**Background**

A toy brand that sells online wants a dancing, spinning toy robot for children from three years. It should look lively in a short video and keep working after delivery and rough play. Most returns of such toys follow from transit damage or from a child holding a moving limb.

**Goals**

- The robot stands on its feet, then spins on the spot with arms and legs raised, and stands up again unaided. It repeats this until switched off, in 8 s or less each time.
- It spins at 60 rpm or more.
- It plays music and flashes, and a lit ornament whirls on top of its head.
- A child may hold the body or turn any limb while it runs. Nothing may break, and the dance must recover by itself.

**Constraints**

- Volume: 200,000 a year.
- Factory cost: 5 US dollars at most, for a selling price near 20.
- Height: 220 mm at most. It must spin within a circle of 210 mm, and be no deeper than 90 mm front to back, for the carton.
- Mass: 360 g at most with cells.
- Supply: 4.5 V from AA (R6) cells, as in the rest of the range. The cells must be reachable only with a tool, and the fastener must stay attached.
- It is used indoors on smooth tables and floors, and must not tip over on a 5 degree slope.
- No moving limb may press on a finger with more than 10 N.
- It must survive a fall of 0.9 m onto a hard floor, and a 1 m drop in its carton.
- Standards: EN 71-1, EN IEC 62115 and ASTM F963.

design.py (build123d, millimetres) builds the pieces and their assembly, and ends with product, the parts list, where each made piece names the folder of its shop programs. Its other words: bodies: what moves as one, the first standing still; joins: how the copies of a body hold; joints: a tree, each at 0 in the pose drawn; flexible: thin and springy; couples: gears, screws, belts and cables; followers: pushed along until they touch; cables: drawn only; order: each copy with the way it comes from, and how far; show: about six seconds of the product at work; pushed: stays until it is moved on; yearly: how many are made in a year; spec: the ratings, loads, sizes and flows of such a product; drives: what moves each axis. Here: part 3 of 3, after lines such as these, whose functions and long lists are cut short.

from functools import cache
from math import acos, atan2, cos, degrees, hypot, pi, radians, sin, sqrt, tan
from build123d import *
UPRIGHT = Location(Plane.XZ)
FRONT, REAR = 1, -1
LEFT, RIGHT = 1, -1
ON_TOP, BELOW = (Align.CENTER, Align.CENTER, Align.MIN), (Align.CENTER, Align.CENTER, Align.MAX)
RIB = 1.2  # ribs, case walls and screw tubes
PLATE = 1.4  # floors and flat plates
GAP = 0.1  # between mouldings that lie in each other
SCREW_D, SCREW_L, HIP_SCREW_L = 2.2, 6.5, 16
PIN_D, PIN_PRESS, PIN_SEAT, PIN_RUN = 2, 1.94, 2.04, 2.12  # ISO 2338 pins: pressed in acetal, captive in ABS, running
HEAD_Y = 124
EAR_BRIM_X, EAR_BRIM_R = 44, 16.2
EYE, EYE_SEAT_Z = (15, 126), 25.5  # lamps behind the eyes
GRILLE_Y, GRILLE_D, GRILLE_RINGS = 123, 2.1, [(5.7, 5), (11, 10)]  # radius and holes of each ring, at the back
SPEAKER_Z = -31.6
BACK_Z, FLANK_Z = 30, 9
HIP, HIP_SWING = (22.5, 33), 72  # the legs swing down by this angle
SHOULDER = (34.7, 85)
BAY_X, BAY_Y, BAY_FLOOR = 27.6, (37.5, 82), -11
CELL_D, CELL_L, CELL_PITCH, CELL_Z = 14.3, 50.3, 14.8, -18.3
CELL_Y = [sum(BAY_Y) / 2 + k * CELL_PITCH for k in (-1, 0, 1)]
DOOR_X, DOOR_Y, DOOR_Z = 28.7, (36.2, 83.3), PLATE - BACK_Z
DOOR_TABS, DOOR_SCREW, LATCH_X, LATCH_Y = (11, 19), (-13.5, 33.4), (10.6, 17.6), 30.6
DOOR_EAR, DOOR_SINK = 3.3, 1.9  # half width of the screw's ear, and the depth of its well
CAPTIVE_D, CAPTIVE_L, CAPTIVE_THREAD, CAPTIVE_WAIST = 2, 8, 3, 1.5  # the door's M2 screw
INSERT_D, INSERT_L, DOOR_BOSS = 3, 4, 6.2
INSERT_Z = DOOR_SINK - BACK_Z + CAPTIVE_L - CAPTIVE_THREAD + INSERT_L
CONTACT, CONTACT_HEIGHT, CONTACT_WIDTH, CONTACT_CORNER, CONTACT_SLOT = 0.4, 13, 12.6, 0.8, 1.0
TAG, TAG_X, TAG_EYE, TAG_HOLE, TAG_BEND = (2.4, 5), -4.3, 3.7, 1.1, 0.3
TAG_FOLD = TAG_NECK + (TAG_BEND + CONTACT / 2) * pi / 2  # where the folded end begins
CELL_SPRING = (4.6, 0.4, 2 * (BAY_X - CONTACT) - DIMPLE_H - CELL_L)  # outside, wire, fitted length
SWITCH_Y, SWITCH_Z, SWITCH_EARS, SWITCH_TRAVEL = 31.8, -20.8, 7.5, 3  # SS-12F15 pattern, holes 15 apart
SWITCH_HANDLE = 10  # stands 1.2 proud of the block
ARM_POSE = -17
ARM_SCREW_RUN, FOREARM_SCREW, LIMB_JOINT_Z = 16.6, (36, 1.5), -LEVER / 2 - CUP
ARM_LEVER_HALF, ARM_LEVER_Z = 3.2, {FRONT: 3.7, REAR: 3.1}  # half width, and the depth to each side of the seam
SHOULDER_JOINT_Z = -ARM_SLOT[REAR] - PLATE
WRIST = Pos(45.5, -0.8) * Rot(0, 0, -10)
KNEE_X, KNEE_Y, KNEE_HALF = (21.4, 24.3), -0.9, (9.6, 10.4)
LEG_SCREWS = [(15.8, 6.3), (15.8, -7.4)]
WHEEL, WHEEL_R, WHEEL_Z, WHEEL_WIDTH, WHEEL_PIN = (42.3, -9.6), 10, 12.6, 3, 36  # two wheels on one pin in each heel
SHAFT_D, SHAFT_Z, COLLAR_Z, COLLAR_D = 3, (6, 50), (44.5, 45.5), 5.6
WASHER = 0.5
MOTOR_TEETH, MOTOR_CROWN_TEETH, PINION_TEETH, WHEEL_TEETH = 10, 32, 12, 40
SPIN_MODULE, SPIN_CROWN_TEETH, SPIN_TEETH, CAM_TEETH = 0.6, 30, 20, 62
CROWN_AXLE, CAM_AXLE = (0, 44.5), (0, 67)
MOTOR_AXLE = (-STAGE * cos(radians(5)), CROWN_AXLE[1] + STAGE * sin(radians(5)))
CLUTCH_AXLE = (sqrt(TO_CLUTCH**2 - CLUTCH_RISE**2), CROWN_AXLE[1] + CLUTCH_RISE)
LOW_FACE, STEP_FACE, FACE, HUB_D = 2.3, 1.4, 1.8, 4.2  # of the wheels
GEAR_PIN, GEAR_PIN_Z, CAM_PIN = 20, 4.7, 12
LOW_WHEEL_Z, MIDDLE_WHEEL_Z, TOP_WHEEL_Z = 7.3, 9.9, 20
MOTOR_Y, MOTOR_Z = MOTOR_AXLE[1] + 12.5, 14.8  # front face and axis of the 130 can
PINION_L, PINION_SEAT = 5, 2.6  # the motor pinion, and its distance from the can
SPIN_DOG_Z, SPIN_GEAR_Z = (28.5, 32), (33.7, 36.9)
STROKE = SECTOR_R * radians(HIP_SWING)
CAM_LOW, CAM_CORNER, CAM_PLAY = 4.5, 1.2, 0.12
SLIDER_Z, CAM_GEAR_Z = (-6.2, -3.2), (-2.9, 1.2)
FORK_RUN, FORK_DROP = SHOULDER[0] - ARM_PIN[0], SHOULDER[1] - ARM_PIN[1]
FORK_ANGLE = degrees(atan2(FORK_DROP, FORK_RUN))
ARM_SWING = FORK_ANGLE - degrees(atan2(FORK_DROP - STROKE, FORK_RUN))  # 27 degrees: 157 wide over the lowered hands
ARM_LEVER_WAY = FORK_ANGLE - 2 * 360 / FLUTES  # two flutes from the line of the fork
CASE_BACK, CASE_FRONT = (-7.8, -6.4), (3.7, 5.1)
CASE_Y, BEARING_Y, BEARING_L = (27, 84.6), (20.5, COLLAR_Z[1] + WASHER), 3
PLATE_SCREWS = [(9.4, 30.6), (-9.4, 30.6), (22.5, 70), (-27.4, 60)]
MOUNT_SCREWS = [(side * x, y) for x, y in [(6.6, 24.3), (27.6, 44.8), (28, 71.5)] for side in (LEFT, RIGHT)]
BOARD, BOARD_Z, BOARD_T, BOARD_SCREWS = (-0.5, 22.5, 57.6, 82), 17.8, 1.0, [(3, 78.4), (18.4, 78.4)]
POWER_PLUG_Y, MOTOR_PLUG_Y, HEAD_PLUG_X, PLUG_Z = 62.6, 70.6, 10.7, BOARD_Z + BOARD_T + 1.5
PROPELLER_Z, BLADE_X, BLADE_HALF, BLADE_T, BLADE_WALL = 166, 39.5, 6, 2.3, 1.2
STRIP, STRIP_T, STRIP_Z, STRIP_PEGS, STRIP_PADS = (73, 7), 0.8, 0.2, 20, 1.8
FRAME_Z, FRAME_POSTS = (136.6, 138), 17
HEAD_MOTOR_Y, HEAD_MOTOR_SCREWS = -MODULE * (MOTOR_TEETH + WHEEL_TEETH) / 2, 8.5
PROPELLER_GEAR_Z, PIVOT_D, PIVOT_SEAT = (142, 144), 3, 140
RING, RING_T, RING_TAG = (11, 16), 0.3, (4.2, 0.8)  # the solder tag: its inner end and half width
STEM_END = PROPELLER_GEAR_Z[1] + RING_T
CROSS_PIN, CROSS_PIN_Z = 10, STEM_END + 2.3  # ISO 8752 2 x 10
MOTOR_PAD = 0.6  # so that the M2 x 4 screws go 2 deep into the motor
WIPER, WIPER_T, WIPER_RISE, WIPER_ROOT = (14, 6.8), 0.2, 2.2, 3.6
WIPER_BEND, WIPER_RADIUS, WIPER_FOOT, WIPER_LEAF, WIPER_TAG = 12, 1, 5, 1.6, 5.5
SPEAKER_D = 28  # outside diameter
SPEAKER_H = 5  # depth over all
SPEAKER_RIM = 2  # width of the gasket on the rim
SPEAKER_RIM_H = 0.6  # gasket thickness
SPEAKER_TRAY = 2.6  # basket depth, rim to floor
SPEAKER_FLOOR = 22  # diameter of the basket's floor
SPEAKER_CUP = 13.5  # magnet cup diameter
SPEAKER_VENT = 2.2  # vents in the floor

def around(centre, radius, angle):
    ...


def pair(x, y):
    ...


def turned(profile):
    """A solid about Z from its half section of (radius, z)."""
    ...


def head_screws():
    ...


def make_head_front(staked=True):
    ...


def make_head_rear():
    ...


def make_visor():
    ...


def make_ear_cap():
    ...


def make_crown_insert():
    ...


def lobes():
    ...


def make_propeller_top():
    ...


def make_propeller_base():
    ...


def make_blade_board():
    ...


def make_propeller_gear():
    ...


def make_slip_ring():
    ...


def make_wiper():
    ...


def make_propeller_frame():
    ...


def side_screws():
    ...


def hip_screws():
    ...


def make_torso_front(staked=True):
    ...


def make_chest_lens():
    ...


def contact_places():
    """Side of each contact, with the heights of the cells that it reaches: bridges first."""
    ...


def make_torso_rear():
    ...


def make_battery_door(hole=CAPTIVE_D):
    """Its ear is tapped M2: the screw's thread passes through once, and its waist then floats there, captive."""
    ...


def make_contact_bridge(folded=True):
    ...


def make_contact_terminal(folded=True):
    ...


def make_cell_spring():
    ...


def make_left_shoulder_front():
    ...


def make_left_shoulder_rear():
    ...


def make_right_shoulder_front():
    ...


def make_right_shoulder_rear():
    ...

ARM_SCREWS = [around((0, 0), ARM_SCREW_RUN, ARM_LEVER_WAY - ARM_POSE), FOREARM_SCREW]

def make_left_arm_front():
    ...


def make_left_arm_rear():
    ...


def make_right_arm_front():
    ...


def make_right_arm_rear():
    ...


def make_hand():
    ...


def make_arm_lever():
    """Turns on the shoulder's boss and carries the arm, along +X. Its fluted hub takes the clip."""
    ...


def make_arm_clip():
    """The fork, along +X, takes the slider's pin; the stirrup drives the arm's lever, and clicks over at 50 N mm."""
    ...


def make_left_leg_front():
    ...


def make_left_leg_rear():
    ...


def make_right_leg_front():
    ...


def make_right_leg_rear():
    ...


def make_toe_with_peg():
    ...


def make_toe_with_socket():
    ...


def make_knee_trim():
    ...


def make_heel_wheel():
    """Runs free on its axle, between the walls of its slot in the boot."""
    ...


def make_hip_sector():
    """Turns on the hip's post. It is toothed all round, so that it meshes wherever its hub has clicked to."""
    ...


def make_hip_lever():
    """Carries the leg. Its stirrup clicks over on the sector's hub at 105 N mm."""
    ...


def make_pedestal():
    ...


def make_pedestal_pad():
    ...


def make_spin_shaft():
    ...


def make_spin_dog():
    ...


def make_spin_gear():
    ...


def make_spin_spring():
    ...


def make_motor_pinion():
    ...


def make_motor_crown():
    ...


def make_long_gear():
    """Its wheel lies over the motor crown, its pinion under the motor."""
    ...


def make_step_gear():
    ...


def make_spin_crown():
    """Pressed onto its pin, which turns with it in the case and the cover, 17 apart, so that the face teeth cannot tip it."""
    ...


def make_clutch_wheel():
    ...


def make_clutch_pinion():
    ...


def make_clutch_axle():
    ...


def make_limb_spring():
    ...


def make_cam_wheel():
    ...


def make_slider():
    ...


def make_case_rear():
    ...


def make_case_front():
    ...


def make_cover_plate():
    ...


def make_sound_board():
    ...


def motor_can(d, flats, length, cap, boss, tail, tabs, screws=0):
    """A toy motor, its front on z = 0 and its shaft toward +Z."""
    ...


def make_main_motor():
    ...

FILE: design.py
def make_head_motor():
    return motor_can(24.4, 26, 12.3, 2.5, (6, 1.2), (6, 1.2), 2.5, HEAD_MOTOR_SCREWS)


def make_pin(length, start=0):
    with BuildPart() as pin:
        with Locations((0, 0, start)):
            Cylinder(PIN_D / 2, length, align=ON_TOP)
        chamfer(pin.edges().filter_by(GeomType.CIRCLE), 0.2)
    return pin.part


def make_spring_pin():
    wall = 0.4
    with BuildPart() as pin:
        with Locations((0, 0, -CROSS_PIN / 2)):
            Cylinder(PIN_D / 2, CROSS_PIN)
            chamfer(pin.edges().filter_by(GeomType.CIRCLE), 0.45, wall / 2)
            Cylinder(PIN_D / 2 - wall, CROSS_PIN, mode=Mode.SUBTRACT)
            with Locations((0, -PIN_D / 2)):
                Box(0.24, PIN_D, CROSS_PIN, mode=Mode.SUBTRACT)
    return pin.part


def make_screw(d, length, head, high, point):
    """Pan head with a cross recess; it bears on z = 0."""
    with BuildPart() as screw:
        add(turned([(0, -length), (d / 2 - point / 2, -length), (d / 2, point - length), (d / 2, 0), (head / 2, 0), (head / 2, 0.58 * high), (head / 3, high), (0, high)]))
        with Locations((0, 0, high)):
            with PolarLocations(0, 2, angular_range=180):
                Box(0.55 * head, 0.5, 0.55 * high, align=BELOW, mode=Mode.SUBTRACT)
    return screw.part


def make_captive_screw():
    """Threaded at its tip only, with a waist under the head."""
    r, waist, end = CAPTIVE_D / 2, CAPTIVE_WAIST / 2, CAPTIVE_THREAD - CAPTIVE_L
    with BuildPart() as screw:
        add(make_screw(CAPTIVE_D, CAPTIVE_L, 4, 1.6, 0.24))
        add(turned([(waist, 0), (r + GAP, 0), (r + GAP, end), (waist, end)]), mode=Mode.SUBTRACT)
    return screw.part


def make_insert():
    return turned([(CAPTIVE_D / 2, -INSERT_L), (INSERT_D / 2, -INSERT_L), (INSERT_D / 2, 0), (CAPTIVE_D / 2, 0)])


def make_washer():
    return turned([(1.6, 0), (3.5, 0), (3.5, WASHER), (1.6, WASHER)])


def make_cell():
    r = CELL_D / 2
    return turned([(0, 0), (r - 0.4, 0), (r, 0.5), (r, 48.6), (r - 0.4, 49.1), (2.55, 49.1), (2.55, CELL_L), (0, CELL_L)])


def make_lamp():
    with BuildPart() as lamp:
        Cylinder(2.9, 1, align=ON_TOP)
        Cylinder(2.5, 6.1, align=ON_TOP)
        with Locations((0, 0, 6.1)):
            Sphere(2.5, arc_size1=0, align=ON_TOP)
        with GridLocations(2.5, 0, 2, 1):
            Box(0.5, 0.5, 4, align=BELOW)
    return lamp.part


def make_speaker_basket():
    a, b, g = SPEAKER_D / 2 - SPEAKER_RIM - 0.8, SPEAKER_FLOOR / 2, -SPEAKER_RIM_H
    with BuildPart() as basket:
        with BuildSketch(Plane.XZ):  # 0.5 mm sheet, pressed to a tray with a flat rim
            with BuildLine():
                Polyline((0, -SPEAKER_TRAY), (b, -SPEAKER_TRAY), (a, g), (SPEAKER_D / 2, g), (SPEAKER_D / 2, g - 0.5), (a + 0.5, g - 0.5), (b + 0.4, -SPEAKER_TRAY - 0.5), (0, -SPEAKER_TRAY - 0.5), close=True)
            make_face()
        revolve(axis=Axis.Z)
        with PolarLocations((SPEAKER_CUP + SPEAKER_FLOOR) / 4, 6):
            Cylinder(SPEAKER_VENT / 2, 100, mode=Mode.SUBTRACT)
        with Locations((0, 0, -SPEAKER_H)):
            Cylinder(SPEAKER_CUP / 2, SPEAKER_H - SPEAKER_TRAY, align=(Align.CENTER, Align.CENTER, Align.MIN))  # the magnet in its cup
        fillet(basket.edges().group_by(Axis.Z)[0], 0.5)
    return basket.part


def make_speaker_cone():
    a, g, c = SPEAKER_D / 2 - SPEAKER_RIM, -SPEAKER_RIM_H, SPEAKER_CUP * 0.36
    roll, low = 0.07 * SPEAKER_D, -SPEAKER_TRAY + 0.6
    with BuildPart() as cone:
        with BuildSketch(Plane.XZ):  # rim, roll, cone and dome: one curve drawn twice, 0.25 mm apart
            with BuildLine():
                for up in (0, 0.25):
                    Line((a - 0.02, g + up), (a - 0.8, g + up))
                    ThreePointArc((a - 0.8, g + up), (a - 0.8 - roll / 2, g + up + 0.1 * roll), (a - 0.8 - roll, g + up))
                    Line((a - 0.8 - roll, g + up), (c, low + up))
                    ThreePointArc((c, low + up), (c / 2, low + up + 0.19 * c), (0, low + up + 0.25 * c))
                Line((a - 0.02, g), (a - 0.02, g + 0.25))
                Line((0, low + 0.25 * c), (0, low + 0.25 * c + 0.25))
            make_face()
        revolve(axis=Axis.Z)
    return cone.part


def make_speaker_gasket():
    with BuildPart() as gasket:
        Cylinder(SPEAKER_D / 2, SPEAKER_RIM_H, align=(Align.CENTER, Align.CENTER, Align.MAX))
        Cylinder(SPEAKER_D / 2 - SPEAKER_RIM, SPEAKER_RIM_H, align=(Align.CENTER, Align.CENTER, Align.MAX), mode=Mode.SUBTRACT)
    return gasket.part


def make_speaker_terminals():
    wide = (SPEAKER_FLOOR - SPEAKER_CUP) / 2 - 0.6
    with BuildPart() as terminals:
        with Locations((0, -(SPEAKER_FLOOR + SPEAKER_CUP) / 4, -SPEAKER_TRAY - 0.5)):
            Box(SPEAKER_CUP * 0.38, wide, 0.6, align=(Align.CENTER, Align.CENTER, Align.MAX))
        with Locations((-SPEAKER_CUP * 0.1, -(SPEAKER_FLOOR + SPEAKER_CUP) / 4, -SPEAKER_TRAY - 1.1), (SPEAKER_CUP * 0.1, -(SPEAKER_FLOOR + SPEAKER_CUP) / 4, -SPEAKER_TRAY - 1.1)):
            Cylinder(min(wide, SPEAKER_CUP * 0.2) * 0.4, 0.2, align=(Align.CENTER, Align.CENTER, Align.MAX))  # solder
    return terminals.part


def make_switch_body():
    """Its ears lie on z = 0, with the knob toward -Z."""
    with BuildPart() as switch:
        with BuildSketch():
            RectangleRounded(19.5, 5.7, 1)
            with GridLocations(2 * SWITCH_EARS, 0, 2, 1):
                Circle(1.15, mode=Mode.SUBTRACT)
        extrude(amount=0.4)
        Box(10.4, 5.7, 5.4, align=ON_TOP)
        with GridLocations(3, 0, 3, 1):
            Box(0.4, 1.4, 8.4, align=ON_TOP)
        Box(3.6 + SWITCH_TRAVEL, 4.1, 3, align=ON_TOP, mode=Mode.SUBTRACT)
    return switch.part


def make_switch_knob():
    with BuildPart() as knob:
        with Locations((0, 0, 2.95)):
            Box(3.6, 4, SWITCH_HANDLE + 2.95, align=BELOW)
        fillet(knob.edges().group_by(Axis.Z)[0], 0.5)
    return knob.part


# ---------------------------------------------------------------- places


def meshed(driver, teeth, angle, centre, follower_teeth):
    """The angle of a gear at centre that meshes with one at driver."""
    line = degrees(atan2(centre[1] - driver[1], centre[0] - driver[0]))
    return (line + 180 + 180 / follower_teeth - (angle - line) * teeth / follower_teeth) % (360 / follower_teeth)


def on_axle(at, angle=0, z=0):
    return UPRIGHT * Pos(*at, z) * Rot(0, 0, angle)


def from_rear(at, z):
    return UPRIGHT * Pos(*at, z) * Rot(0, 180, 0)


def flipped(side):
    return Rot(0, 90 - 90 * side, 0)


def arm_place(side):
    return UPRIGHT * Pos(side * SHOULDER[0], SHOULDER[1]) * Rot(0, 0, side * ARM_POSE)


def shoulder_place(side):
    return UPRIGHT * Pos(side * SHOULDER[0], SHOULDER[1])


def toward(side, angle):
    """Turns +X to an angle of the left side, or to its mirror image."""
    return Rot(0, 0, 90 - side * (90 - angle))


def leg_place(side):
    return UPRIGHT * Pos(side * HIP[0], HIP[1])


def in_bay(side, x, y, z):
    """On an end wall of the bay, with Z toward its middle."""
    return UPRIGHT * Plane((side * x, y, z), x_dir=(0, side, 0), z_dir=(-side, 0, 0)).location


CLUTCH_PINION_ANGLE = meshed(CAM_AXLE, CAM_TEETH, 0, CLUTCH_AXLE, PINION_TEETH)
SPIN_CROWN_ANGLE = meshed(CLUTCH_AXLE, WHEEL_TEETH, CLUTCH_PINION_ANGLE, CROWN_AXLE, WHEEL_TEETH)
STEP_ANGLE = meshed(CROWN_AXLE, WHEEL_TEETH, SPIN_CROWN_ANGLE, MOTOR_AXLE, PINION_TEETH)
LONG_ANGLE = meshed(MOTOR_AXLE, WHEEL_TEETH, STEP_ANGLE, CROWN_AXLE, PINION_TEETH)
MOTOR_CROWN_ANGLE = meshed(CROWN_AXLE, WHEEL_TEETH, LONG_ANGLE, MOTOR_AXLE, PINION_TEETH)
MOTOR_ANGLE = ((MOTOR_CROWN_ANGLE - 90) * MOTOR_CROWN_TEETH + 180) / MOTOR_TEETH
SPIN_ANGLE = ((SPIN_CROWN_ANGLE + 90) * SPIN_CROWN_TEETH + 180) / SPIN_TEETH - 90
HEAD_PINION_ANGLE = meshed((0, 0), WHEEL_TEETH, 0, (0, HEAD_MOTOR_Y), MOTOR_TEETH)

MAIN_MOTOR = UPRIGHT * Plane((MOTOR_AXLE[0], MOTOR_Y, MOTOR_Z), x_dir=(1, 0, 0), z_dir=(0, -1, 0)).location
HEAD_MOTOR = Pos(0, HEAD_MOTOR_Y, FRAME_Z[0])
PROPELLER = Pos(0, 0, PROPELLER_Z)
SPEAKER = from_rear((0, GRILLE_Y), SPEAKER_Z)
SWITCH = UPRIGHT * Pos(0, SWITCH_Y, SWITCH_Z)
LOWER_WIPER = Pos(*WIPER, PROPELLER_GEAR_Z[0] - RING_T - WIPER_RISE - WIPER_T) * Rot(0, 0, 180)
UPPER_WIPER = Pos(-WIPER[0], -WIPER[1], STEM_END + WIPER_RISE + WIPER_T) * Rot(180, 0, 0)
CELL_ENDS = list(zip((LEFT, RIGHT, LEFT), CELL_Y))  # the side of each cell's spring
SIDES = (LEFT, RIGHT)

if __name__ == "__main__":
    screw = make_screw(SCREW_D, SCREW_L, 4.2, 1.83, 1.76)
    hip_screw, motor_screw = make_screw(SCREW_D, HIP_SCREW_L, 4.2, 1.83, 1.76), make_screw(2, 4, 4, 1.6, 0.24)
    ear_cap, lamp, wiper, slip_ring, pinion = make_ear_cap(), make_lamp(), make_wiper(), make_slip_ring(), make_motor_pinion()
    bridge, terminal, cell, cell_spring = make_contact_bridge(), make_contact_terminal(), make_cell(), make_cell_spring()
    hand, arm_clip, hip_sector, knee_trim, heel_wheel = make_hand(), make_arm_clip(), make_hip_sector(), make_knee_trim(), make_heel_wheel()
    arm_lever, hip_lever, gear_pin, wheel_pin = make_arm_lever(), make_hip_lever(), make_pin(GEAR_PIN), make_pin(WHEEL_PIN)

    assembly = Compound(children=[
        Location() * make_pedestal(),  # Pedestal-1
        Location() * make_pedestal_pad(),  # Pedestal pad-1
        Location() * make_spin_shaft(),  # Spin shaft-1
        Rot(0, 0, SPIN_ANGLE) * make_spin_dog(),  # Spin dog-1
        Rot(0, 0, SPIN_ANGLE) * make_spin_gear(),  # Spin gear-1
        Pos(0, 0, SPIN_GEAR_Z[1]) * make_spin_spring(),  # Spin spring-1
        Pos(0, 0, COLLAR_Z[1]) * make_washer(),  # Thrust washer-1

        UPRIGHT * make_case_rear(),  # Case rear-1
        UPRIGHT * make_case_front(),  # Case front-1
        UPRIGHT * make_cover_plate(),  # Cover plate-1
        UPRIGHT * make_slider(),  # Slider-1
        on_axle(CAM_AXLE) * make_cam_wheel(),  # Cam wheel-1
        on_axle(CAM_AXLE, z=CASE_BACK[0] - 0.5) * make_pin(CAM_PIN),  # Cam pin-1
        *[on_axle(at, z=GEAR_PIN_Z) * gear_pin for at in (CROWN_AXLE, MOTOR_AXLE)],  # Gear pin
        on_axle(CLUTCH_AXLE) * make_clutch_axle(),  # Clutch axle-1
        on_axle(CLUTCH_AXLE, CLUTCH_PINION_ANGLE) * make_clutch_pinion(),  # Clutch pinion-1
        on_axle(CLUTCH_AXLE, CLUTCH_PINION_ANGLE) * make_clutch_wheel(),  # Clutch wheel-1
        on_axle(CLUTCH_AXLE, z=LOW_WHEEL_Z + LOW_FACE) * make_limb_spring(),  # Limb spring-1
        on_axle(CROWN_AXLE, SPIN_CROWN_ANGLE) * make_spin_crown(),  # Spin crown-1
        on_axle(MOTOR_AXLE, STEP_ANGLE) * make_step_gear(),  # Step gear-1
        on_axle(CROWN_AXLE, LONG_ANGLE) * make_long_gear(),  # Long gear-1
        on_axle(MOTOR_AXLE, MOTOR_CROWN_ANGLE) * make_motor_crown(),  # Motor crown-1
        MAIN_MOTOR * make_main_motor(),  # Main motor-1
        MAIN_MOTOR * make_pin(12, -2.5),  # Main motor shaft-1
        MAIN_MOTOR * Pos(0, 0, PINION_SEAT) * Rot(0, 0, 90 + MOTOR_ANGLE) * pinion,  # Motor pinion-1
        *[on_axle(at, z=CASE_FRONT[1] + PLATE) * screw for at in PLATE_SCREWS],  # Plate screw
        *[on_axle(at, z=CASE_FRONT[1]) * screw for at in MOUNT_SCREWS],  # Mount screw
        on_axle((0, 0), z=BOARD_Z) * make_sound_board(),  # Sound board-1
        *[on_axle(at, z=BOARD_Z + BOARD_T) * screw for at in BOARD_SCREWS],  # Board screw

        UPRIGHT * make_torso_front(),  # Torso front-1
        UPRIGHT * make_torso_rear(),  # Torso rear-1
        UPRIGHT * make_chest_lens(),  # Chest lens-1
        *[from_rear(at, joint - PLATE) * screw for at, joint in side_screws()],  # Torso screw
        *[from_rear(at, joint - PLATE) * hip_screw for at, joint in hip_screws()],  # Hip screw
        shoulder_place(LEFT) * make_left_shoulder_front(),  # Left shoulder front-1
        shoulder_place(LEFT) * make_left_shoulder_rear(),  # Left shoulder rear-1
        shoulder_place(RIGHT) * make_right_shoulder_front(),  # Right shoulder front-1
        shoulder_place(RIGHT) * make_right_shoulder_rear(),  # Right shoulder rear-1
        *[from_rear(at, SHOULDER_JOINT_Z - PLATE) * screw for at in pair(*SHOULDER)],  # Shoulder screw
        UPRIGHT * make_battery_door(),  # Battery door-1
        from_rear(DOOR_SCREW, DOOR_SINK - BACK_Z) * make_captive_screw(),  # Door screw-1
        on_axle(DOOR_SCREW, z=INSERT_Z) * make_insert(),  # Door insert-1
        *[in_bay(side, BAY_X, sum(cells) / 2, BAY_FLOOR) * bridge for side, cells in contact_places()[:2]],  # Contact bridge
        *[in_bay(side, BAY_X, cells[0], BAY_FLOOR) * terminal for side, cells in contact_places()[2:]],  # Contact terminal
        *[in_bay(side, BAY_X - CONTACT, y, CELL_Z) * cell_spring for side, y in CELL_ENDS],  # Cell spring
        *[in_bay(side, BAY_X - CONTACT - CELL_SPRING[2], y, CELL_Z) * cell for side, y in CELL_ENDS],  # Cell
        SWITCH * make_switch_body(),  # Switch-1
        SWITCH * Pos(SWITCH_TRAVEL / 2, 0) * make_switch_knob(),  # Switch knob-1
        *[SWITCH * Pos(x, 0, 0.4) * screw for x in (SWITCH_EARS, -SWITCH_EARS)],  # Switch screw

        UPRIGHT * make_head_front(),  # Head front-1
        UPRIGHT * make_head_rear(),  # Head rear-1
        UPRIGHT * make_visor(),  # Visor-1
        *[on_axle(at, z=EYE_SEAT_Z - 1) * lamp for at in pair(*EYE)],  # Eye lamp
        SPEAKER * make_speaker_basket(),  # Speaker basket-1
        SPEAKER * make_speaker_cone(),  # Speaker cone-1

        SPEAKER * make_speaker_gasket(),  # Speaker gasket-1
        SPEAKER * make_speaker_terminals(),  # Speaker terminals-1
        *[Pos(side * EAR_BRIM_X, 0, HEAD_Y) * Rot(0, side * 90, 0) * ear_cap for side in SIDES],  # Ear cap
        *[from_rear(at, joint - PLATE) * screw for at, joint in head_screws()],  # Head screw
        Location() * make_crown_insert(),  # Crown insert-1
        Location() * make_propeller_frame(),  # Propeller frame-1
        *[Pos(*at, FRAME_Z[0]) * Rot(180, 0, 0) * screw for at in pair(FRAME_POSTS, 0)],  # Frame screw
        HEAD_MOTOR * make_head_motor(),  # Head motor-1
        HEAD_MOTOR * make_pin(10, -2),  # Head motor shaft-1
        HEAD_MOTOR * Pos(0, 0, 3) * Rot(0, 0, HEAD_PINION_ANGLE) * pinion,  # Motor pinion-2
        *[Pos(*at, FRAME_Z[1] + MOTOR_PAD) * motor_screw for at in pair(HEAD_MOTOR_SCREWS, HEAD_MOTOR_Y)],  # Motor screw, thread lock
        *[place * wiper for place in (LOWER_WIPER, UPPER_WIPER)],  # Wiper
        *[place * Pos(0, 0, WIPER_T) * screw for place in (LOWER_WIPER, UPPER_WIPER)],  # Wiper screw

        Location() * make_propeller_gear(),  # Propeller gear-1
        Pos(0, CROSS_PIN / 2, CROSS_PIN_Z) * Rot(-90, 0, 0) * make_spring_pin(),  # Propeller pin-1
        *[Pos(0, 0, z) * slip_ring for z in (PROPELLER_GEAR_Z[0] - RING_T, PROPELLER_GEAR_Z[1])],  # Slip ring
        PROPELLER * make_propeller_base(),  # Propeller base-1
        PROPELLER * make_propeller_top(),  # Propeller top-1
        PROPELLER * Pos(0, 0, STRIP_Z + STRIP_T) * Rot(180, 0, 0) * make_blade_board(),  # Blade board-1
        *[PROPELLER * Pos(*at, -PLATE) * Rot(180, 0, 0) * screw for at in lobes()],  # Propeller screw

        arm_place(LEFT) * make_left_arm_front(),  # Left arm front-1
        arm_place(LEFT) * make_left_arm_rear(),  # Left arm rear-1
        arm_place(RIGHT) * make_right_arm_front(),  # Right arm front-1
        arm_place(RIGHT) * make_right_arm_rear(),  # Right arm rear-1
        *[shoulder_place(side) * toward(side, ARM_LEVER_WAY) * arm_lever for side in SIDES],  # Arm lever
        *[shoulder_place(side) * toward(side, 180 + FORK_ANGLE) * Pos(0, 0, -ARM_LEVER_Z[REAR]) * arm_clip for side in SIDES],  # Arm clip
        *[arm_place(side) * flipped(side) * WRIST * hand for side in SIDES],  # Hand
        *[arm_place(side) * Pos(side * x, y, LIMB_JOINT_Z - PLATE) * Rot(0, 180, 0) * screw for side in SIDES for x, y in ARM_SCREWS],  # Arm screw

        leg_place(LEFT) * make_left_leg_front(),  # Left leg front-1
        leg_place(LEFT) * make_left_leg_rear(),  # Left leg rear-1
        leg_place(RIGHT) * make_right_leg_front(),  # Right leg front-1
        leg_place(RIGHT) * make_right_leg_rear(),  # Right leg rear-1
        *[leg_place(side) * toward(side, 0) * hip_lever for side in SIDES],  # Hip lever
        *[leg_place(side) * toward(side, 0) * hip_sector for side in SIDES],  # Hip sector
        *[leg_place(side) * flipped(side) * make_toe_with_peg() for side in SIDES],  # Toe with peg
        *[leg_place(side) * flipped(side) * make_toe_with_socket() for side in SIDES],  # Toe with socket
        *[leg_place(side) * flipped(side) * Pos(0, KNEE_Y) * Rot(turn, 0, 0) * Pos(0, -KNEE_Y) * knee_trim for side in SIDES for turn in (0, 180)],  # Knee trim
        *[leg_place(side) * Pos(side * WHEEL[0], WHEEL[1], way * WHEEL_Z) * flipped(way) * heel_wheel for side in SIDES for way in (FRONT, REAR)],  # Heel wheel
        *[leg_place(side) * Pos(side * WHEEL[0], WHEEL[1], -WHEEL_PIN / 2) * wheel_pin for side in SIDES],  # Wheel axle
        *[leg_place(side) * Pos(side * x, y, LIMB_JOINT_Z - PLATE) * Rot(0, 180, 0) * screw for side in SIDES for x, y in LEG_SCREWS],  # Leg screw
    ])


# ---------------------------------------------------------------- product

X_WAY, BACKWARD, UP = [1, 0, 0], [0, 1, 0], [0, 0, 1]
OTHER_SIDE, FORWARD, DOWN = [-1, 0, 0], [0, -1, 0], [0, 0, -1]
WHITE, BLACK, DARK, NATURAL, BLUE = "white plastic", "black plastic", "#1c1c20 plastic", "#ece8dc plastic", "clear #1040d0"


def spot(x, y, z=0):
    """A point of the body, in the product."""
    return [round(x, 3), round(-z, 3), round(y, 3)]


def copies(name, *numbers):
    return [f"{name}-{k}" for k in numbers or [1]]


def ones(*names):
    return [f"{name}-1" for name in names]


def made(material, finish, *names, **more):
    return {name: {"folder": name.lower().replace(" ", "_"), "material": material, "finish": finish, **more} for name in names}


def halves(*limbs):
    return [f"{side} {limb} {half}" for limb in limbs for side in ("Left", "Right") for half in ("front", "rear")]


def hinge(name, on, at, axis, **more):
    return {"name": name, "type": "hinge", "on": on, "moves": more.pop("moves", name), "at": at, "axis": axis, **more}


def geared(follower, driver, ratio, *between):
    return {"follows": follower, "drive": driver, "ratio": ratio, "between": list(between)}


def put(names, way=None, travel=30, **more):
    return {"put": [names] if isinstance(names, str) else names, **({"from": way, "travel": travel} if way else {}), **more}


def lead(colour, *points, body="torso", d=0.8):
    """An insulated wire through points of the body."""
    at = [Vector(spot(*point)) for point in points]
    ways = [((at[min(k + 1, len(at) - 1)] - p).normalized() if k < len(at) - 1 else Vector()) + ((p - at[k - 1]).normalized() if k else Vector()) for k, p in enumerate(at)]
    return {"d": d, "finish": f"{colour} plastic", "through": [[body, list(p), [round(v, 3) for v in way.normalized()]] for p, way in zip(at, ways)]}


def through_neck(pin):
    """From a pin of the head's plug up into the head."""
    x = HEAD_PLUG_X + 3.5 - pin
    return [(x, BOARD[3], PLUG_Z), (x - 1, 85.6, 16), (x - 3, 88, 9), (x - 3, 98, 5)]


def arm_copies(side, k):
    return [*ones(f"{side} arm front", f"{side} arm rear"), f"Arm lever-{k}", f"Arm clip-{k}", f"Hand-{k}", *copies("Arm screw", 2 * k - 1, 2 * k)]


def leg_copies(side, k):
    trim = [f"Toe with peg-{k}", f"Toe with socket-{k}", *copies("Knee trim", 2 * k - 1, 2 * k)]
    return [*ones(f"{side} leg front", f"{side} leg rear"), f"Hip lever-{k}", f"Hip sector-{k}", *trim, *copies("Leg screw", 2 * k - 1, 2 * k)]


def toes(side):
    """The front and the rear toe of a leg."""
    return ["Toe with peg-1", "Toe with socket-1"] if side == "Left" else ["Toe with socket-2", "Toe with peg-2"]


def knees(side):
    return copies("Knee trim", 1, 2) if side == "Left" else copies("Knee trim", 4, 3)


def arm_steps(side, k):
    return {"group": f"{side} arm", "steps": [
        put(f"{side} arm front-1"), put([f"Hand-{k}", f"Arm lever-{k}"], BACKWARD), put(f"{side} arm rear-1", BACKWARD),
        put(copies("Arm screw", 2 * k - 1, 2 * k), BACKWARD), put(f"Arm clip-{k}", BACKWARD),
    ]}


def leg_steps(side, k):
    return [
        {"group": f"{side} boot", "steps": [put(f"{side} leg rear-1"), put(f"Heel wheel-{2 * k}", DOWN)]},
        {"group": f"{side} leg", "steps": [
            put(f"{side} leg front-1"), put(f"Heel wheel-{2 * k - 1}", DOWN), put([f"Wheel axle-{k}", f"Hip lever-{k}"], BACKWARD, 45),
            put(f"@{side} boot", BACKWARD, 45), put(copies("Leg screw", 2 * k - 1, 2 * k), BACKWARD),
            put([toes(side)[0], knees(side)[0]], FORWARD), put([toes(side)[1], knees(side)[1]], BACKWARD), put(f"Hip sector-{k}", BACKWARD),
        ]},
    ]


LIMBS = [("Left", 1, LEFT), ("Right", 2, RIGHT)]
TAPPING = ["Plate", "Mount", "Board", "Torso", "Shoulder", "Switch", "Head", "Frame", "Wiper", "Propeller", "Arm", "Leg"]
MOTOR_130 = "small brushed DC motor 130, 6 V, 12500 rpm, knurled shaft, built-in PTC"
MOTOR_300 = "small brushed DC motor 300, 6 V, 5000 rpm, knurled shaft"
SLIDE_SWITCH, LOUDSPEAKER = "slide switch SS-12F15, 30 V 1 A", "small loudspeaker 28 x 5, 32 ohm, 0.5 W"
SPEAKER_PARTS = ones("Speaker basket", "Speaker cone", "Speaker gasket", "Speaker terminals")
PLUS_TAG, MINUS_TAG = ((side * (BAY_X - CONTACT - TAG_BEND - TAG_EYE + TAG_FOLD), y + side * TAG_X, BAY_FLOOR + RIB + GAP + 2 * CONTACT)
                       for side, y in ((RIGHT, CELL_Y[2]), (LEFT, CELL_Y[0])))
BEHIND, SWITCH_PIN_Z, PLUG_X, EYE_LEG_Z = (BAY_FLOOR + RIB + CASE_BACK[0]) / 2, SWITCH_Z + 8.2, BOARD[1], EYE_SEAT_Z - 4.8
MAIN_TAB, HEAD_TAB, HEAD_TAB_Y = 6.6, 8, FRAME_Z[0] - 14.6
HIP_PLAY, ARM_PLAY = -CAM_PLAY * HIP_SWING / STROKE, FORK_ANGLE - degrees(atan2(FORK_DROP + CAM_PLAY, FORK_RUN))
SPUR = -WHEEL_TEETH / PINION_TEETH

product = {
    "name": "Dancing spinning toy robot",
    "yearly": 200000,
    "pieces": {
        **made("ABS", WHITE, "Head rear", "Torso rear", "Battery door", "Pedestal", *halves("arm", "leg")),
        **made("ABS", WHITE, "Head front", "Torso front", set=True),
        **made("ABS", BLACK, "Ear cap", "Crown insert", "Toe with peg", "Toe with socket", "Knee trim", *halves("shoulder")),
        **made("ABS", DARK, "Case rear", "Case front", "Cover plate"),
        **made("PC", BLUE, "Visor", "Chest lens", "Hand", "Propeller top", "Propeller base"),
        **made("acetal (POM)", NATURAL, "Motor pinion", "Motor crown", "Long gear", "Step gear", "Spin crown", "Spin gear", "Spin dog",
               "Clutch wheel", "Clutch pinion", "Cam wheel", "Slider", "Propeller frame", "Arm lever", "Hip lever"),
        **made("acetal (POM)", BLACK, "Hip sector", "Arm clip", "Heel wheel"),
        **made("PA6", NATURAL, "Propeller gear"),
        **made("rubber", "black rubber", "Pedestal pad"),
        **made("bolt steel 23MnB4", "zinc steel", "Spin shaft"),
        **made("cold-heading steel C10C", "zinc steel", "Clutch axle"),
        **made("spring steel", "steel", "Spin spring", "Limb spring"),
        **made("spring steel", "nickel", "Cell spring"),
        **made("steel DC01", "nickel", "Contact bridge", "Contact terminal", set=True),
        **made("brass C260", "brass", "Slip ring"),
        **made("phosphor bronze", "bronze", "Wiper", flexible=True),
        **made("FR4", "green", "Sound board"),
        **made("FR4", "white", "Blade board"),
        **{f"{name} screw": {"bought": "TAPPING 2.2x6.5"} for name in TAPPING},
        "Hip screw": {"bought": f"TAPPING 2.2x{HIP_SCREW_L}"},
        "Door screw": {"bought": "captive pan head screw M2 x 8, waisted, cross recess", "material": "steel", "finish": "zinc steel", "grams": 0.25, "threads": [
            {"male": True, "d": CAPTIVE_D, "pitch": 0.4, "from": [0, 0, CAPTIVE_THREAD - CAPTIVE_L], "to": [0, 0, -CAPTIVE_L]}]},
        "Door insert": {"bought": f"INSERT M2x{INSERT_L}"},
        "Motor screw, thread lock": {"bought": "ISO7045 M2x4"},
        "Gear pin": {"bought": f"ISO2338 2x{GEAR_PIN}"},
        "Cam pin": {"bought": f"ISO2338 2x{CAM_PIN}"},
        "Wheel axle": {"bought": f"ISO2338 2x{WHEEL_PIN}"},  # a ground toy axle, longer than the standard lists
        "Propeller pin": {"bought": "slotted spring pin ISO 8752 2 x 10, heavy duty, 2.82 kN", "material": "spring steel", "finish": "oiled spring steel", "grams": 0.146, "flexible": True},
        "Thrust washer": {"bought": "NYLON M3"},
        "Cell": {"bought": "CELL AA"},
        "Eye lamp": {"bought": "LED 5"},
        "Main motor": {"bought": MOTOR_130, "material": "steel", "finish": "zinc steel", "grams": 16.6},
        "Main motor shaft": {"bought": MOTOR_130, "material": "steel", "finish": "steel", "grams": 0.3},
        "Head motor": {"bought": MOTOR_300, "material": "steel", "finish": "zinc steel", "grams": 21.6, "threads": [
            {"male": False, "d": 2, "pitch": 0.4, "from": [x, 0, 0], "to": [x, 0, -3]} for x in (HEAD_MOTOR_SCREWS, -HEAD_MOTOR_SCREWS)]},
        "Head motor shaft": {"bought": MOTOR_300, "material": "steel", "finish": "steel", "grams": 0.25},
        "Speaker basket": {"bought": LOUDSPEAKER, "material": "zinc steel", "finish": "zinc steel", "grams": 5.2},
        "Speaker cone": {"bought": LOUDSPEAKER, "material": "paper or polyester film", "finish": "black", "grams": 0.16, "flexible": True},
        "Speaker gasket": {"bought": LOUDSPEAKER, "material": "grey board", "finish": "grey", "grams": 0.08},
        "Speaker terminals": {"bought": LOUDSPEAKER, "material": "epoxy board with solder pads", "finish": "green", "grams": 0.03},
        "Switch": {"bought": SLIDE_SWITCH, "material": "steel", "finish": "zinc steel", "grams": 1},
        "Switch knob": {"bought": SLIDE_SWITCH, "material": "PA6", "finish": "red plastic", "grams": 0.2},
    },
    "bodies": {
        "pedestal": ones("Pedestal", "Pedestal pad", "Spin shaft", "Spin dog", "Spin gear", "Spin spring", "Thrust washer"),
        "torso": [
            *ones("Case rear", "Case front", "Cover plate", "Cam pin", "Main motor", "Sound board", "Torso front", "Torso rear", "Chest lens",
                  "Battery door", "Door screw", "Door insert", "Switch", "Head front", "Head rear", "Visor", "Crown insert", "Propeller frame",
                  "Head motor", *halves("shoulder")), *SPEAKER_PARTS, "Gear pin-2",
            *(copy for name, count in [
                ("Plate screw", 4), ("Mount screw", 6), ("Board screw", 2), ("Torso screw", 3), ("Hip screw", 2), ("Shoulder screw", 2),
                ("Contact bridge", 2), ("Contact terminal", 2), ("Cell spring", 3), ("Cell", 3), ("Switch screw", 2), ("Eye lamp", 2), ("Ear cap", 2),
                ("Head screw", 4), ("Frame screw", 2), ("Motor screw, thread lock", 2), ("Wiper", 2), ("Wiper screw", 2),
            ] for copy in copies(name, *range(1, count + 1))),
        ],
        "main rotor": ones("Main motor shaft", "Motor pinion"),
        **{name.lower(): ones(name) for name in ("Motor crown", "Long gear", "Step gear", "Cam wheel", "Slider", "Switch knob")},
        "spin crown": ones("Spin crown", "Gear pin"),
        "clutch": ones("Clutch axle", "Clutch pinion", "Clutch wheel", "Limb spring"),
        "head rotor": ["Head motor shaft-1", "Motor pinion-2"],
        "propeller": [*ones("Propeller gear", "Propeller pin", "Propeller base", "Propeller top", "Blade board"), *copies("Slip ring", 1, 2), *copies("Propeller screw", 1, 2)],
        **{f"{side.lower()} arm": arm_copies(side, k) for side, k, _ in LIMBS},
        **{f"{side.lower()} leg": leg_copies(side, k) for side, k, _ in LIMBS},
        **{f"{side.lower()} wheels": [f"Wheel axle-{k}", *copies("Heel wheel", 2 * k - 1, 2 * k)] for side, k, _ in LIMBS},
    },
    # Spin shaft, clutch axle and motor shafts are knurled where they are pressed in, and drawn plain
    # The wheels, their axles and the gear pins cannot work loose: slots and blind sockets shut them in.
    "joins": [
        ["Pedestal-1", "Spin shaft-1", "press"], ["Pedestal pad-1", "Pedestal-1", "glue"], ["Spin dog-1", "Spin shaft-1", "press"],
        ["Clutch pinion-1", "Clutch axle-1", "press"], ["Spin crown-1", "Gear pin-1", "press"],
        ["Motor pinion-1", "Main motor shaft-1", "press"], ["Motor pinion-2", "Head motor shaft-1", "press"],
        ["Head front-1", "Visor-1", "stake"], ["Torso front-1", "Chest lens-1", "stake"], ["Speaker gasket-1", "Head rear-1", "glue"],
        *([lamp, "Visor-1", "glue"] for lamp in copies("Eye lamp", 1, 2)),
        ["Cell spring-1", "Contact terminal-1", "solder"], ["Cell spring-2", "Contact bridge-2", "solder"], ["Cell spring-3", "Contact bridge-1", "solder"],
        *([contact, "Torso rear-1", "stake"] for name in ("Contact bridge", "Contact terminal") for contact in copies(name, 1, 2)),
        ["Battery door-1", "Torso rear-1", "snap"], ["Door insert-1", "Torso rear-1", "press"],
        ["Propeller pin-1", "Propeller gear-1", "press"], *([ring, "Propeller gear-1", "glue"] for ring in copies("Slip ring", 1, 2)),
        *([trim, f"{side} leg {half}-1", "glue"] for side, _, _ in LIMBS for trims in (toes(side), knees(side)) for trim, half in zip(trims, ("front", "rear"))),
    ],
    "joints": [
        hinge("spin", "pedestal", [0, 0, BEARING_Y[1]], UP, moves="torso"),
        hinge("spin crown", "torso", spot(*CROWN_AXLE, LOW_WHEEL_Z), FORWARD),
        hinge("step gear", "torso", spot(*MOTOR_AXLE, MIDDLE_WHEEL_Z), FORWARD),
        hinge("long gear", "torso", spot(*CROWN_AXLE, TOP_WHEEL_Z), FORWARD),
        hinge("motor crown", "torso", spot(*MOTOR_AXLE, TOP_WHEEL_Z), FORWARD),
        hinge("main rotor", "torso", spot(MOTOR_AXLE[0], MOTOR_Y, MOTOR_Z), DOWN),
        hinge("clutch", "torso", spot(*CLUTCH_AXLE, LOW_WHEEL_Z), FORWARD),
        hinge("cam wheel", "torso", spot(*CAM_AXLE), FORWARD),
        {"name": "slider", "type": "slide", "on": "torso", "moves": "slider", "at": spot(*CAM_AXLE, SLIDER_Z[1]), "axis": UP, "range": [-CAM_PLAY, STROKE]},
        # From 19 degrees on, the wheels bear on the floor and the legs lift body and pedestal by 20 mm
        *(hinge(f"{side.lower()} hip", "torso", spot(way * HIP[0], HIP[1]), [0, way, 0], moves=f"{side.lower()} leg", range=[HIP_PLAY, HIP_SWING]) for side, _, way in LIMBS),
        *(hinge(f"{side.lower()} shoulder", "torso", spot(way * SHOULDER[0], SHOULDER[1]), [0, way, 0], moves=f"{side.lower()} arm", range=[ARM_PLAY, ARM_SWING]) for side, _, way in LIMBS),
        *(hinge(f"{side.lower()} wheels", f"{side.lower()} leg", spot(way * (HIP[0] + WHEEL[0]), HIP[1] + WHEEL[1]), BACKWARD) for side, _, way in LIMBS),
        hinge("propeller", "torso", [0, 0, PROPELLER_Z], UP),
        hinge("head rotor", "torso", [0, HEAD_MOTOR_Y, FRAME_Z[0]], UP),
        {"name": "switch", "type": "slide", "on": "torso", "moves": "switch knob", "at": spot(0, SWITCH_Y, SWITCH_Z), "axis": X_WAY, "range": [-SWITCH_TRAVEL, 0]},
    ],
    # The motors drive these trains; they are listed from the spin and the propeller back to the rotors
    "couples": [
        geared("spin crown", "spin", -SPIN_TEETH / SPIN_CROWN_TEETH, "Spin crown-1", "Spin gear-1"),
        geared("step gear", "spin crown", SPUR, "Step gear-1", "Spin crown-1"),
        geared("long gear", "step gear", SPUR, "Long gear-1", "Step gear-1"),
        geared("motor crown", "long gear", SPUR, "Motor crown-1", "Long gear-1"),
        geared("main rotor", "motor crown", MOTOR_CROWN_TEETH / MOTOR_TEETH, "Motor pinion-1", "Motor crown-1"),
        geared("clutch", "spin crown", -1, "Clutch wheel-1", "Spin crown-1"),
        geared("cam wheel", "clutch", -PINION_TEETH / CAM_TEETH, "Cam wheel-1", "Clutch pinion-1"),
        *(geared(f"{side.lower()} hip", "slider", HIP_SWING / STROKE, f"Hip sector-{k}", "Slider-1") for side, k, _ in LIMBS),
        geared("head rotor", "propeller", -WHEEL_TEETH / MOTOR_TEETH, "Motor pinion-2", "Propeller gear-1"),
    ],
    # The cam locks the slider in its dwells. A limb that is held or forced clicks over instead, at 2 N on a sole or 0.8 N on a hand,
    # until the shells stop it; the next stroke runs it against that stop and clicks it back into step.
    # The limb clutch carries all four limbs clicking at once, and slips only if the slider jams.
    "followers": [
        {"joint": "slider", "between": ["Slider-1", "Cam wheel-1"], "pushed": True},
        *({"joint": f"{side.lower()} shoulder", "between": [f"Arm clip-{k}", "Slider-1"], "pushed": True} for side, k, _ in LIMBS),
    ],
    "drives": [  # the spin's peak is where its clutch slips
        {"joint": "spin", "by": ["Main motor-1", "Main motor shaft-1"], "rated": 0.02, "peak": 0.045, "speed": 480},
        {"joint": "propeller", "by": ["Head motor-1", "Head motor shaft-1"], "rated": 0.002, "peak": 0.005, "speed": 4800},
    ],
    # Rails: three AA cells give 4.5 V and 0.5 A in use. With body, limbs and propeller all held they give under 0.95 A, with short
    # peaks of 1.1 A, for the clutches keep the main motor turning. The slide switch (1 A) breaks the plus lead and is the only stop.
    # Plug J1 (2 A) takes the supply to the sound board, which fuses it at 0.75 A and blocks reversed cells with a MOSFET.
    # J2 feeds the main motor (0.25 A; peaks of 0.7 A with body and limbs held), which has its own PTC.
    # J3 goes through the neck: speaker (32 ohms; transistor and resistor, 0.11 A at most), self-flashing eye lamps (resistor, 15 mA),
    # head motor (0.08 A; 0.25 A held) and, from its tabs, the wipers, slip rings and blade lamps (25 mA). There are no brakes, encoders, sensors or fans.
    "cables": [
        lead("red", PLUS_TAG, (-24.4, 76, BEHIND), (-22.6, 60, BEHIND), (-19, 43, BEHIND), (-9, 35.2, BEHIND), (0, SWITCH_Y, SWITCH_PIN_Z)),
        lead("red", (3, SWITCH_Y, SWITCH_PIN_Z), (11, 35.2, BEHIND), (18.5, 43, BEHIND), (23.5, 53, BEHIND), (29.4, 57.6, -4), (30, 57.6, 11),
             (28, 60.4, 18.6), (PLUG_X, POWER_PLUG_Y - 1, PLUG_Z)),
        lead("black", MINUS_TAG, (23.6, 44.2, BEHIND), (23.6, 50.5, BEHIND), (29.4, 56.6, -4.6), (30.4, 56.6, 11), (28.2, 62, 18.6), (PLUG_X, POWER_PLUG_Y + 1, PLUG_Z)),
        *(lead(colour, (PLUG_X, MOTOR_PLUG_Y - k / 2, PLUG_Z), (26.6 - k / 2, 73.5, 17), (24 - k / 2, 81, 11.4), (14, 85.2, 8 + k / 2), (0, 86, 8 + k / 2),
               *([(-13, 86.2, 8.6)] if k < 0 else []), (MOTOR_AXLE[0] + k * MAIN_TAB, MOTOR_Y + 27.2, MOTOR_Z - 1))
          for colour, k in (("red", 1), ("blue", -1))),
        *(lead(colour, *through_neck(pin), (4 + k / 2, 106, -8), (k * 1.35, GRILLE_Y - 8.9, SPEAKER_Z + 4.2)) for colour, pin, k in (("yellow", 5, 1), ("green", 6, -1))),
        *(lead(colour, *through_neck(pin), (EYE[0] + k * 1.25, 116, 13), (EYE[0] + k * 1.25, EYE[1], EYE_LEG_Z)) for colour, pin, k in (("white", 2, -1), ("black", 1, 1))),
        *(lead(colour, (EYE[0] + k * 1.25, EYE[1], EYE_LEG_Z), (11 + k, 118 - k, 20), (-11 + k, 118 - k, 20), (k * 1.25 - EYE[0], EYE[1], EYE_LEG_Z)) for colour, k in (("white", -1), ("black", 1))),
        *(lead(colour, *through_neck(pin), (k * HEAD_TAB, 114, 9), (k * HEAD_TAB, HEAD_TAB_Y, -HEAD_MOTOR_Y)) for colour, pin, k in (("black", 4, -1), ("red", 3, 1))),
        lead("red", (HEAD_TAB, HEAD_TAB_Y, -HEAD_MOTOR_Y), (16, 121, 6), (23.4, 130, -4), (23.4, 137.4, -WIPER[1]), (WIPER[0] + WIPER_TAG, LOWER_WIPER.position.Z + 0.5, -WIPER[1])),
        lead("black", (-HEAD_TAB, HEAD_TAB_Y, -HEAD_MOTOR_Y), (-16, 121, 11), (-21, 130, 8), (-21, 140, WIPER[1]), (-WIPER[0] - WIPER_TAG, UPPER_WIPER.position.Z - 0.5, WIPER[1])),
        lead("black", (-RING_TAG[0] - 0.6, STEM_END + 0.25, 0.4), (-2.8, 146.4, 0.5), (-1.1, 150, 0.5), (-0.6, 160, 0.5), (-STRIP_PADS, PROPELLER_Z + STRIP_Z - 0.2, 0), body="propeller", d=0.5),
        lead("red", (-RING_TAG[0], PROPELLER_GEAR_Z[0] - RING_T - 0.3, 0), (-3.3, 142.4, 0), (-2.7, 144.2, -0.2), (-2.1, 147, -0.4), (-0.2, 151, -0.5), (0.6, 160, -0.5),
             (STRIP_PADS, PROPELLER_Z + STRIP_Z - 0.2, 0), body="propeller", d=0.5),
    ],
    # The leads are soldered by hand. Those of the blades hang out of the stem and go onto the rings' tags while the gear is still in hand;
    # they then lie in its slot, beside the spring pin. The head's lead goes onto speaker, lamps and crown just before the face is put on.
    "order": [
        {"group": "spindle", "steps": [
            put("Spin shaft-1"), put("Spin spring-1", DOWN, 45), put("Spin gear-1", DOWN, 40), put("Spin dog-1", DOWN, 35),
            put("Pedestal-1", DOWN, 20), put("Pedestal pad-1", DOWN, 10), put("Thrust washer-1", UP, 10)]},  # the press bears on the shaft's own end
        {"group": "crown axle", "steps": [put("Gear pin-1"), put("Spin crown-1", BACKWARD, 10)]},
        {"group": "limb clutch", "steps": [put("Clutch axle-1"), put("Limb spring-1", BACKWARD), put("Clutch wheel-1", BACKWARD), put("Clutch pinion-1", BACKWARD)]},
        {"group": "main drive", "steps": [put(ones("Main motor", "Main motor shaft")), put("Motor pinion-1", DOWN, 12)]},
        {"group": "mechanism", "steps": [
            put("Case rear-1"), put(ones("Cam pin", "Slider"), FORWARD), put("Cam wheel-1", FORWARD), put("@spindle", FORWARD), put("Case front-1", FORWARD),
            put("Gear pin-2", FORWARD), put("@crown axle", FORWARD), put("@limb clutch", FORWARD), put("Step gear-1", FORWARD),
            put("@main drive", FORWARD), put("Motor crown-1", FORWARD), put("Long gear-1", FORWARD), put("Cover plate-1", FORWARD),
            put(copies("Plate screw", 1, 2, 3, 4), FORWARD), put("Sound board-1", FORWARD), put(copies("Board screw", 1, 2), FORWARD)]},
        *(arm_steps(side, k) for side, k, _ in LIMBS),
        *(group for side, k, _ in LIMBS for group in leg_steps(side, k)),
        {"group": "blades", "steps": [
            put("Propeller base-1"), put("Blade board-1", UP), put("Propeller top-1", UP), put(copies("Propeller screw", 1, 2), DOWN)]},
        {"group": "ring gear", "steps": [put("Propeller gear-1"), put("Slip ring-1", DOWN, 10), put("Slip ring-2", UP, 10)]},
        {"group": "head drive", "steps": [
            put("Propeller frame-1"), put(ones("Head motor", "Head motor shaft"), DOWN), put(copies("Motor screw, thread lock", 1, 2), UP), put("Motor pinion-2", UP),
            put("Wiper-1", UP), put("Wiper screw-1", UP)]},
        {"group": "crown", "steps": [
            put("Crown insert-1"), put("Wiper-2", DOWN), put("Wiper screw-2", DOWN), put("@blades", UP), put("@ring gear", DOWN),
            put("Propeller pin-1", BACKWARD, 12), put("@head drive", DOWN), put(copies("Frame screw", 1, 2), DOWN)]},
        {"group": "face", "steps": [put("Head front-1"), put("Visor-1", BACKWARD, 45), put(copies("Eye lamp", 1, 2), BACKWARD, 45)]},
        {"group": "head", "steps": [
            put("Head rear-1"), put(SPEAKER_PARTS, FORWARD, 45), put(copies("Ear cap", 1, 2), FORWARD), put("@crown", FORWARD, 45), put("@face", FORWARD, 45),
            put(copies("Head screw", 1, 2, 3, 4), BACKWARD, 45)]},
        {"group": "breast", "steps": [put("Torso front-1"), put("Chest lens-1", BACKWARD, 45)]},
        {"group": "minus contact", "steps": [put("Contact terminal-1"), put("Cell spring-1", OTHER_SIDE, 10)]},
        {"group": "lower bridge", "steps": [put("Contact bridge-2"), put("Cell spring-2", X_WAY, 10)]},
        {"group": "upper bridge", "steps": [put("Contact bridge-1"), put("Cell spring-3", OTHER_SIDE, 10)]},
        put("Torso rear-1"), put("Door insert-1", FORWARD, 40),
        *(put(contact, BACKWARD) for contact in ("@minus contact", "@lower bridge", "@upper bridge", "Contact terminal-2")),
        put(ones("Switch", "Switch knob"), FORWARD, 40), put(copies("Switch screw", 1, 2), FORWARD, 40),
        put("@Left leg", FORWARD, 40), put("@Right leg", FORWARD, 40),
        put("@mechanism", FORWARD, 40), put(copies("Mount screw", 1, 2, 3, 4, 5, 6), FORWARD),
        *(put(f"@{side} arm", path=[spot(0, 0, PLATE + 0.2), spot(*around((0, 0), 25, 90 - way * (90 - FORK_ANGLE)))]) for side, _, way in LIMBS),  # onto the pin, then into the lug
        put("@head", FORWARD, 70), put("@breast", FORWARD, 40), put([*copies("Torso screw", 1, 2, 3), *copies("Hip screw", 1, 2)], BACKWARD, 45),
        put(ones("Left shoulder front", "Right shoulder front"), FORWARD), put(ones("Left shoulder rear", "Right shoulder rear"), BACKWARD),
        put(copies("Shoulder screw", 1, 2), BACKWARD),
        put(copies("Cell", 1, 2, 3), BACKWARD),
        put("Battery door-1", BACKWARD, 20, turn={"at": spot(0, DOOR_Y[1], DOOR_Z), "axis": X_WAY, "angle": 20}), put("Door screw-1", BACKWARD, 15),
    ],
    "show": [
        {"light": True, "seconds": 0.5},
        {"move": {"spin": 360 * CAM_TEETH / PINION_TEETH * SPIN_CROWN_TEETH / SPIN_TEETH, "propeller": 7200}, "seconds": 6, "steady": True},
    ],
    "spec": {"size": [None, 76, None], "grams": 320, "volts": 4.5},
}
